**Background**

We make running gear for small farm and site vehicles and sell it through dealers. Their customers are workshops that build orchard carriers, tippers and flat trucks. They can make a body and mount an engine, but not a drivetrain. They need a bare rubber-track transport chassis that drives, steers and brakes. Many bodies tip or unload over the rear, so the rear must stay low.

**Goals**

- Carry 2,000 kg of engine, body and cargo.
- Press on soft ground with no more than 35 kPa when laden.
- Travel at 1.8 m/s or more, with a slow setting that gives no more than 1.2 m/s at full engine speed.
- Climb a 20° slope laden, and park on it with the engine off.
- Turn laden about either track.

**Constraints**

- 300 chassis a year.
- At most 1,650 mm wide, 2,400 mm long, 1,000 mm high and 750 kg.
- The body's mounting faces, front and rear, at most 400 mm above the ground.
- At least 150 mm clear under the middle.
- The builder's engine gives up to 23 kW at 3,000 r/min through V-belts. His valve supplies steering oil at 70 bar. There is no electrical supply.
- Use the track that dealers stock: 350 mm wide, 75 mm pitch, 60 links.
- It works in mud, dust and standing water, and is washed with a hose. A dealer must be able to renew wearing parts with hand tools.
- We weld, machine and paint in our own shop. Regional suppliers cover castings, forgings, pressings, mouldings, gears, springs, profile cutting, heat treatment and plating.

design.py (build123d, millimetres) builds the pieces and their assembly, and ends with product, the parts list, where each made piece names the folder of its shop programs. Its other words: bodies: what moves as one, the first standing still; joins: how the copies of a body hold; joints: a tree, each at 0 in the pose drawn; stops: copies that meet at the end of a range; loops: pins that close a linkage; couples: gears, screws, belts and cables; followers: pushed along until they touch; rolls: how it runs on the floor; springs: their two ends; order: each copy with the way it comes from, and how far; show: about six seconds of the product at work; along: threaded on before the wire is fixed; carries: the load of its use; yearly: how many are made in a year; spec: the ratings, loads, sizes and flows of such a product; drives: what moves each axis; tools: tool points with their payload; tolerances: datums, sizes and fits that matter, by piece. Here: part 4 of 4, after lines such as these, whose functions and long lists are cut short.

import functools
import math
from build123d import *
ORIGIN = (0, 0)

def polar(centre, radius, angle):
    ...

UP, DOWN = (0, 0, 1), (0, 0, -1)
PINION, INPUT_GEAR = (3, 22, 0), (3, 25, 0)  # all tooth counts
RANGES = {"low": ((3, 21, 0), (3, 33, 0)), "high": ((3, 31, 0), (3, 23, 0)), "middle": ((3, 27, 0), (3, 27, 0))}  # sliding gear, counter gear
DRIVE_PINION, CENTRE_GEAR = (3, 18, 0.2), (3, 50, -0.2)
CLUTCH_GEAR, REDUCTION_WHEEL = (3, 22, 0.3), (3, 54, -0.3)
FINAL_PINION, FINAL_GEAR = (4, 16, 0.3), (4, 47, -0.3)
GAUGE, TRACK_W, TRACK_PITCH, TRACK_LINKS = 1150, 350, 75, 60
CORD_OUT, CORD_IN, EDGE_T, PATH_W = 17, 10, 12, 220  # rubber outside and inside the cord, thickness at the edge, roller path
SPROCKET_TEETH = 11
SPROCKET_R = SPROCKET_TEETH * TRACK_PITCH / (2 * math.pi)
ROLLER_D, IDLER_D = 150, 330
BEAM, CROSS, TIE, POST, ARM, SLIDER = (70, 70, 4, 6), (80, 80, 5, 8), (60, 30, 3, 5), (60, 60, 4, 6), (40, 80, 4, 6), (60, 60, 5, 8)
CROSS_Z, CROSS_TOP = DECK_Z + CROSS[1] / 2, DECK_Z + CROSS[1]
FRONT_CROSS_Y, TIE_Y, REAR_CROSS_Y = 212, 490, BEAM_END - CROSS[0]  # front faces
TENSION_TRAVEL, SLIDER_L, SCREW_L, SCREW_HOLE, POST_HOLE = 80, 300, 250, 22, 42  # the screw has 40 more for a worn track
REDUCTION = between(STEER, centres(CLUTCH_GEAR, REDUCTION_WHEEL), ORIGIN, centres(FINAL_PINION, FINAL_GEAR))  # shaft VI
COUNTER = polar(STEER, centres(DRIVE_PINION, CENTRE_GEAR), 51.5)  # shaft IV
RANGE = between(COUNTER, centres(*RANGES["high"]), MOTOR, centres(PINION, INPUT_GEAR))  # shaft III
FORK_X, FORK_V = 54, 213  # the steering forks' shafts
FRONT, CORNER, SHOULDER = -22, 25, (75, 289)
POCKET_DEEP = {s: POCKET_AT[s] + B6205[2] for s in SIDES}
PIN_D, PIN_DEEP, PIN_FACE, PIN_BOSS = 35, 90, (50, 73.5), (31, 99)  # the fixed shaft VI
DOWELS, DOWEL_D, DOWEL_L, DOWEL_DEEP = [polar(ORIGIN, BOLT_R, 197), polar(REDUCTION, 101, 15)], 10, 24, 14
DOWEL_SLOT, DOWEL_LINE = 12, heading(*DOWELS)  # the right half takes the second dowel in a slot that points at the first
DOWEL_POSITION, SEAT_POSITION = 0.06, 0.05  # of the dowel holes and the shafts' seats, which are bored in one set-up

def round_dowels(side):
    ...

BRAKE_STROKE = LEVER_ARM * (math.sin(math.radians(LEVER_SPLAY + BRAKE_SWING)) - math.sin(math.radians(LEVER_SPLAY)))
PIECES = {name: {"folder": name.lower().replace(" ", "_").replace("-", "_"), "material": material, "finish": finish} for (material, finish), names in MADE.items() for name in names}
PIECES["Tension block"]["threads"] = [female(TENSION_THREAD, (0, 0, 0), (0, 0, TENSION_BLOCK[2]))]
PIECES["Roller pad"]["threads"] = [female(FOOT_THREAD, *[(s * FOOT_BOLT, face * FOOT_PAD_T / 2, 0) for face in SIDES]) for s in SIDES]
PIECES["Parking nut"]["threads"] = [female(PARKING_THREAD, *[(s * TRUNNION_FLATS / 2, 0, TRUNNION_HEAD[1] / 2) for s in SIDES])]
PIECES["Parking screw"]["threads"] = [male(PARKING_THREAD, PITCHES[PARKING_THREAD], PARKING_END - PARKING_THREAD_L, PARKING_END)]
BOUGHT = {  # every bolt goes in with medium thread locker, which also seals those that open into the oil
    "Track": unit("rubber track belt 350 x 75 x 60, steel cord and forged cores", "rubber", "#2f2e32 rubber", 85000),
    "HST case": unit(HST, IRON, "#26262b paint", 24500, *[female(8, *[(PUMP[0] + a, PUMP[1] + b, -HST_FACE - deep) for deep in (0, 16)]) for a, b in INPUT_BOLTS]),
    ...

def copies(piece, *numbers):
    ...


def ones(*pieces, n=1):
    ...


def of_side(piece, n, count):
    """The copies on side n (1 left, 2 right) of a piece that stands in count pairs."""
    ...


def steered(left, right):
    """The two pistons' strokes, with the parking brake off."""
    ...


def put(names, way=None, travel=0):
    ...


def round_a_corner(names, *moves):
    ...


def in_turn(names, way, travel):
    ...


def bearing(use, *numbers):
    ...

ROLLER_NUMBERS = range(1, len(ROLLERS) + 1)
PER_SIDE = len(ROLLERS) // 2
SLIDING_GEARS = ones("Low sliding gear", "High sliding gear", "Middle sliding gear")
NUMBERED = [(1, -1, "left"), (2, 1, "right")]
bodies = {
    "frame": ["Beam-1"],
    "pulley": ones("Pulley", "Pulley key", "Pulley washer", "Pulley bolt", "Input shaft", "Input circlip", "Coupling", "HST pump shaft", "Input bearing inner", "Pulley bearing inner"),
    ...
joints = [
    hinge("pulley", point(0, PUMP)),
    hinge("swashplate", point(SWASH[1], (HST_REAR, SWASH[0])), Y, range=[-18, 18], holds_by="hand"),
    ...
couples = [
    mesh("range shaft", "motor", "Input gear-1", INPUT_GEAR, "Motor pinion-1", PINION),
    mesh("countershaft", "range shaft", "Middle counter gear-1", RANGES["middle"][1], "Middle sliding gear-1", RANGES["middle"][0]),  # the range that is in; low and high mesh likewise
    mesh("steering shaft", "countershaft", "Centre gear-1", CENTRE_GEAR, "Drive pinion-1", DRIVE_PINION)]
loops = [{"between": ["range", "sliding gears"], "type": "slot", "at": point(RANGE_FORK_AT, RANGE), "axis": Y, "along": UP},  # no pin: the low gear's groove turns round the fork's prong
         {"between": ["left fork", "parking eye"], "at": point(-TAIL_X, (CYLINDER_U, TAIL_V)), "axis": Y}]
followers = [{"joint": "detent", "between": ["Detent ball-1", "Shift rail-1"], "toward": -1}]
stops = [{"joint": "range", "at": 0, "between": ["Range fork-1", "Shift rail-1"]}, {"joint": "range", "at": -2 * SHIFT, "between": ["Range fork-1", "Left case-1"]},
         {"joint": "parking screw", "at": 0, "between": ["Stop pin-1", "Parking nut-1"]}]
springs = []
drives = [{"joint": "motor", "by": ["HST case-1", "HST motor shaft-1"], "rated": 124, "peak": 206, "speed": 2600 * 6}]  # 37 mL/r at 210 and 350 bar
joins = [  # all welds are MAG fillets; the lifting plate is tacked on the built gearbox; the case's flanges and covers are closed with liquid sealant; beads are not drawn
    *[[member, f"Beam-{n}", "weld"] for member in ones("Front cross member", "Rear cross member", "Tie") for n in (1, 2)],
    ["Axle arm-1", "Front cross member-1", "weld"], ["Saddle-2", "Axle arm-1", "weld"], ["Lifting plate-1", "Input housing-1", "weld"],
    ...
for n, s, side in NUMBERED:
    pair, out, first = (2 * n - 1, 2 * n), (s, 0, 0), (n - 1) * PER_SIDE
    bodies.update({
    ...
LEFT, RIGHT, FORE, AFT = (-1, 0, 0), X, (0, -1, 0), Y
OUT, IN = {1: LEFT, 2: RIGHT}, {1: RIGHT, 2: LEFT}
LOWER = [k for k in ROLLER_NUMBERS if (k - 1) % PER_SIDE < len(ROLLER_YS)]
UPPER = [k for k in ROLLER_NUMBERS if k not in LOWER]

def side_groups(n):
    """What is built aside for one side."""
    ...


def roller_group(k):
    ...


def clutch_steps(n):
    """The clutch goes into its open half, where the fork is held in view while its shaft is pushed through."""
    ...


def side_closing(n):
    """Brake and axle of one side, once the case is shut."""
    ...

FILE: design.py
gearbox_steps = [
    put("Right case-1"), put([*bearing("Gearbox", 2), *bearing("Gearbox", 4), "Reduction pin-1"], LEFT, 100), put("@countershaft", LEFT, 200), *clutch_steps(2),
    *in_turn(["@final gear 2", "Axle pilot-1", "Thrust washer-2", "@reduction 2", "Centre washer-1", "@selector", "High counter gear-1", "Drive pinion-1", "@steering shaft",
              "Low counter gear-1", "End spacer-1", "Input gear-1", "@reduction 1", "Thrust washer-1", "@final gear 1"], LEFT, 300),
    put("@left case", LEFT, 170), put("Rod seal-1", LEFT, 50),
    put([*copies("Case bolt", *range(1, 10)), *copies("Long case bolt", 1, 2), "Short case bolt-1"], RIGHT, 115),
    *side_closing(1), *side_closing(2),
    put(["Steering cylinder-1", *copies("Steering piston", 1, 2)], AFT, 40), put(copies("Cylinder bolt", 1, 2, 3, 4), AFT, 25),
    put("@parking brake", AFT, 30), round_a_corner(copies("Trunnion circlip", 1, 2), (0, -6, 0), (0, 0, 200)),
    put(copies("Plug ring", 1, 2), RIGHT, 50), put(copies("Oil plug", 1, 2), RIGHT, 50), put([*copies("Plug ring", 3, 4), "Breather-1"], UP, 15), put(copies("Oil plug", 3, 4), UP, 15),
    put("@input drive", UP, 60), put(copies("Plate bolt", 1, 2), RIGHT, 40), put("@hst", LEFT, 60), round_a_corner(copies("HST bolt", 1, 3), (-55, 0, 0), (0, -150, 0)), round_a_corner(copies("HST bolt", 2, 4), (-55, 0, 0), (0, 150, 0)),
    *[round_a_corner([f"Input screw-{k}"], (27, 0, 0), (0, *polar(ORIGIN, 120, way))) for k, way in ((1, 90), (2, 170), (3, 10))],
    put("Pulley key-1", AFT, 10), *in_turn(ones("Pulley", "Pulley washer", "Pulley bolt"), RIGHT, 75)]
order = [
    *side_groups(1), *side_groups(2),
    *[roller_group(k) for k in ROLLER_NUMBERS],
    {"group": "countershaft", "steps": [put("Countershaft-1"), *in_turn([*copies("Counter circlip", 1, 2), "Middle counter gear-1"], RIGHT, 70)]},
    {"group": "parking brake", "steps": [put("Parking screw-1"), put("Tommy bar-1", AFT, 65), *in_turn(ones("Parking eye", "Parking nut"), RIGHT, 150), put("Stop pin-1", AFT, 25)]},
    {"group": "steering shaft", "steps": [put("Steering shaft-1"), put("Centre gear-1", RIGHT, 170)]},
    {"group": "selector", "steps": [put(SLIDING_GEARS[0]), *in_turn(SLIDING_GEARS[1:], RIGHT, 15), put("Range shaft-1", LEFT, 80), put(copies("Cluster pin", 1, 2, 3), RIGHT, 60),
                                    put("Input gear circlip-1", LEFT, 40), put("Range fork-1", FORE, 65), put("Shift rail-1", RIGHT, 180), put(ones("Detent body", "Detent ball"), UP, 30),
                                    put("Shift rod-1", LEFT, 45), put("Rod pin-1", FORE, 30)]},
    {"group": "left case", "steps": [put("Left case-1"), put([*bearing("Gearbox", 1), *bearing("Gearbox", 3), *copies("Dowel", 1, 2)], RIGHT, 100), *clutch_steps(1)]},
    {"group": "input drive", "steps": [put("Input housing-1"), put("Lifting plate-1", RIGHT, 85), put(bearing("Pulley", 1), RIGHT, 25), put("Input shaft-1", LEFT, 230),
                                       put(bearing("Input", 1), LEFT, 90), put("Input circlip-1", LEFT, 75), put("Coupling-1", LEFT, 70)]},
    {"group": "hst", "steps": [put(ones("HST case", "HST pump shaft", "HST motor shaft", "HST control arm")), put("Motor pinion-1", RIGHT, 25), put("Pinion circlip-1", RIGHT, 10)]},
    {"group": "gearbox", "steps": gearbox_steps},
    put("Front cross member-1"), put(copies("Beam", 1, 2), DOWN, 20), put(ones("Rear cross member", "Tie"), UP, 20), put(copies("Carrier post", 1, 2, 3, 4), UP, 20),
    put(copies("Tension block", 1, 2), FORE, 20), put(copies("Gusset", 1, 2), UP, 20), put([*copies("Axle plate", 1, 2, 3, 4), "Axle arm-1"], FORE, 20), put(copies("Saddle", 1, 2, 3), FORE, 20),
    *[put(of_side("End plate", n, 2), OUT[n], 20) for n in (1, 2)], put(copies("Roller pad", *LOWER), DOWN, 20), put(copies("Roller pad", *UPPER), UP, 20),
    *[step for rollers, way in ((LOWER, DOWN), (UPPER, UP))
      for step in (put([f"@roller {k}" for k in rollers], way, 60), put([f"Foot bolt-{2 * k - end}" for k in rollers for end in (1, 0)], way, 130))],
    put(["@fork 1", "@fork 2"], AFT, SLIDER_L), put(["@idler 1", "@idler 2"], AFT, 200),
    *[put(of_side(piece, n, 2), OUT[n], 30) for piece in ("Idler washer", "Idler bolt") for n in (1, 2)],
    put(["@tensioner 1", "@tensioner 2"], FORE, 400),
    put("@gearbox", FORE, 300), put(copies("Clamp bolt", *range(1, 13)), FORE, 35),
    {"put": copies("Track", 1, 2), "in_place": "wound"}]  # endless: hooked over the drawn-back idler and wound on by the sprocket

FINAL_RATIO = REDUCTION_WHEEL[1] / CLUTCH_GEAR[1] * FINAL_GEAR[1] / FINAL_PINION[1]
MIDDLE_RATIO = FINAL_RATIO * math.prod(b[1] / a[1] for a, b in ((PINION, INPUT_GEAR), RANGES["middle"], (DRIVE_PINION, CENTRE_GEAR)))
TURN = SPROCKET_TEETH * TRACK_PITCH  # the way for one turn of the sprockets
BEND = 2 / FINAL_RATIO  # turns of the outer sprocket while the centre gear turns twice past the braked clutch


def driven(turns, left, right):
    """All that turns, at full swash: after so many turns of a sprocket in gear, of the left one and of the right one."""
    rolled = {f"roller {k}": 360 * (left if k <= PER_SIDE else right) * SPROCKET_R / (ROLLER_D / 2 + CORD_IN) for k in ROLLER_NUMBERS}
    return {"pulley": 720 + 360 * MIDDLE_RATIO * turns * 3000 / 2600, "motor": -360 * MIDDLE_RATIO * turns,
            "left discs": 360 * FINAL_RATIO * left, "right discs": 360 * FINAL_RATIO * right, **rolled}


def case_tolerances(side):
    """A half is measured from its split face, the first dowel's hole, and the flank of the second's hole or slot."""
    dowels = [(*at, side * DOWEL_DEEP / 2) for at in round_dowels(side)]
    flank = (*polar(DOWELS[1], DOWEL_D / 2, DOWEL_LINE + 90), side * DOWEL_DEEP / 2)
    seats = [(*REDUCTION, side * (PIN_DEEP - 5)), *[(*at, side * (POCKET_DEEP[side] - 5)) for at in (RANGE, COUNTER)]]
    return {"datums": [(FRONT, FORK_V, 0), dowels[0], flank],
            "features": [{"at": at, "size": "H7", "position": zone} for places, zone in ((dowels, DOWEL_POSITION), (seats, SEAT_POSITION)) for at in places]}


# Supply: the chassis has no electrics. The builder's engine gives the pulley up to 23 kW at 3000 r/min; pump and motor share a closed circuit inside the HST,
# and his steering valve feeds the two plugged ports of the steering cylinder at 70 bar. He also adds the belt guard.
product = {
    "name": "Rubber-track transport chassis",
    "yearly": 300,
    "pieces": {**PIECES, **BOUGHT},
    "bodies": bodies, "joins": joins, "joints": joints, "couples": couples, "loops": loops, "followers": followers, "stops": stops, "springs": springs, "drives": drives, "order": order,
    "tolerances": {f"{side.title()} case": case_tolerances(s) for _, s, side in NUMBERED},
    "rolls": {"along": FORE, "wheels": []},  # it rolls on the inside of its tracks, whose lugs stand still on the ground
    "tools": [{"on": "Front cross member-1", "at": (0, FRONT_CROSS_Y + CROSS[0] / 2, CROSS_TOP), "payload_kg": 1000}, {"on": "Rear cross member-1", "at": (0, REAR_CROSS_Y + CROSS[0] / 2, CROSS_TOP), "payload_kg": 1000}],
    "carries": [{"on": ["Front cross member-1", "Rear cross member-1"], "newtons": 20000}],
    "show": [{"move": {"pulley": 720, "swashplate": 18}, "seconds": 0.6},
             {"move": {**driven(1, 1, 1), "roll": TURN}, "seconds": 2.8, "steady": True},
             {"move": steered(BRAKE_STROKE, 0), "seconds": 0.3}, {"move": driven(1 + BEND, 1, 1 + BEND), "seconds": 0.8, "steady": True},
             {"move": steered(0, BRAKE_STROKE), "seconds": 0.3}, {"move": driven(1 + 2 * BEND, 1 + BEND, 1 + BEND), "seconds": 0.8, "steady": True},
             {"move": {**steered(0, 0), "swashplate": 0}, "seconds": 0.4}],
    "spec": {"grams": 650000, "size": [1500, 2150, 865],
             "loads": [{"joint": "left sprocket", "newton_metres": 1400}, {"on": "Idler-1", "newtons": 26000, "way": FORE}]}}  # at track slip, fully laden
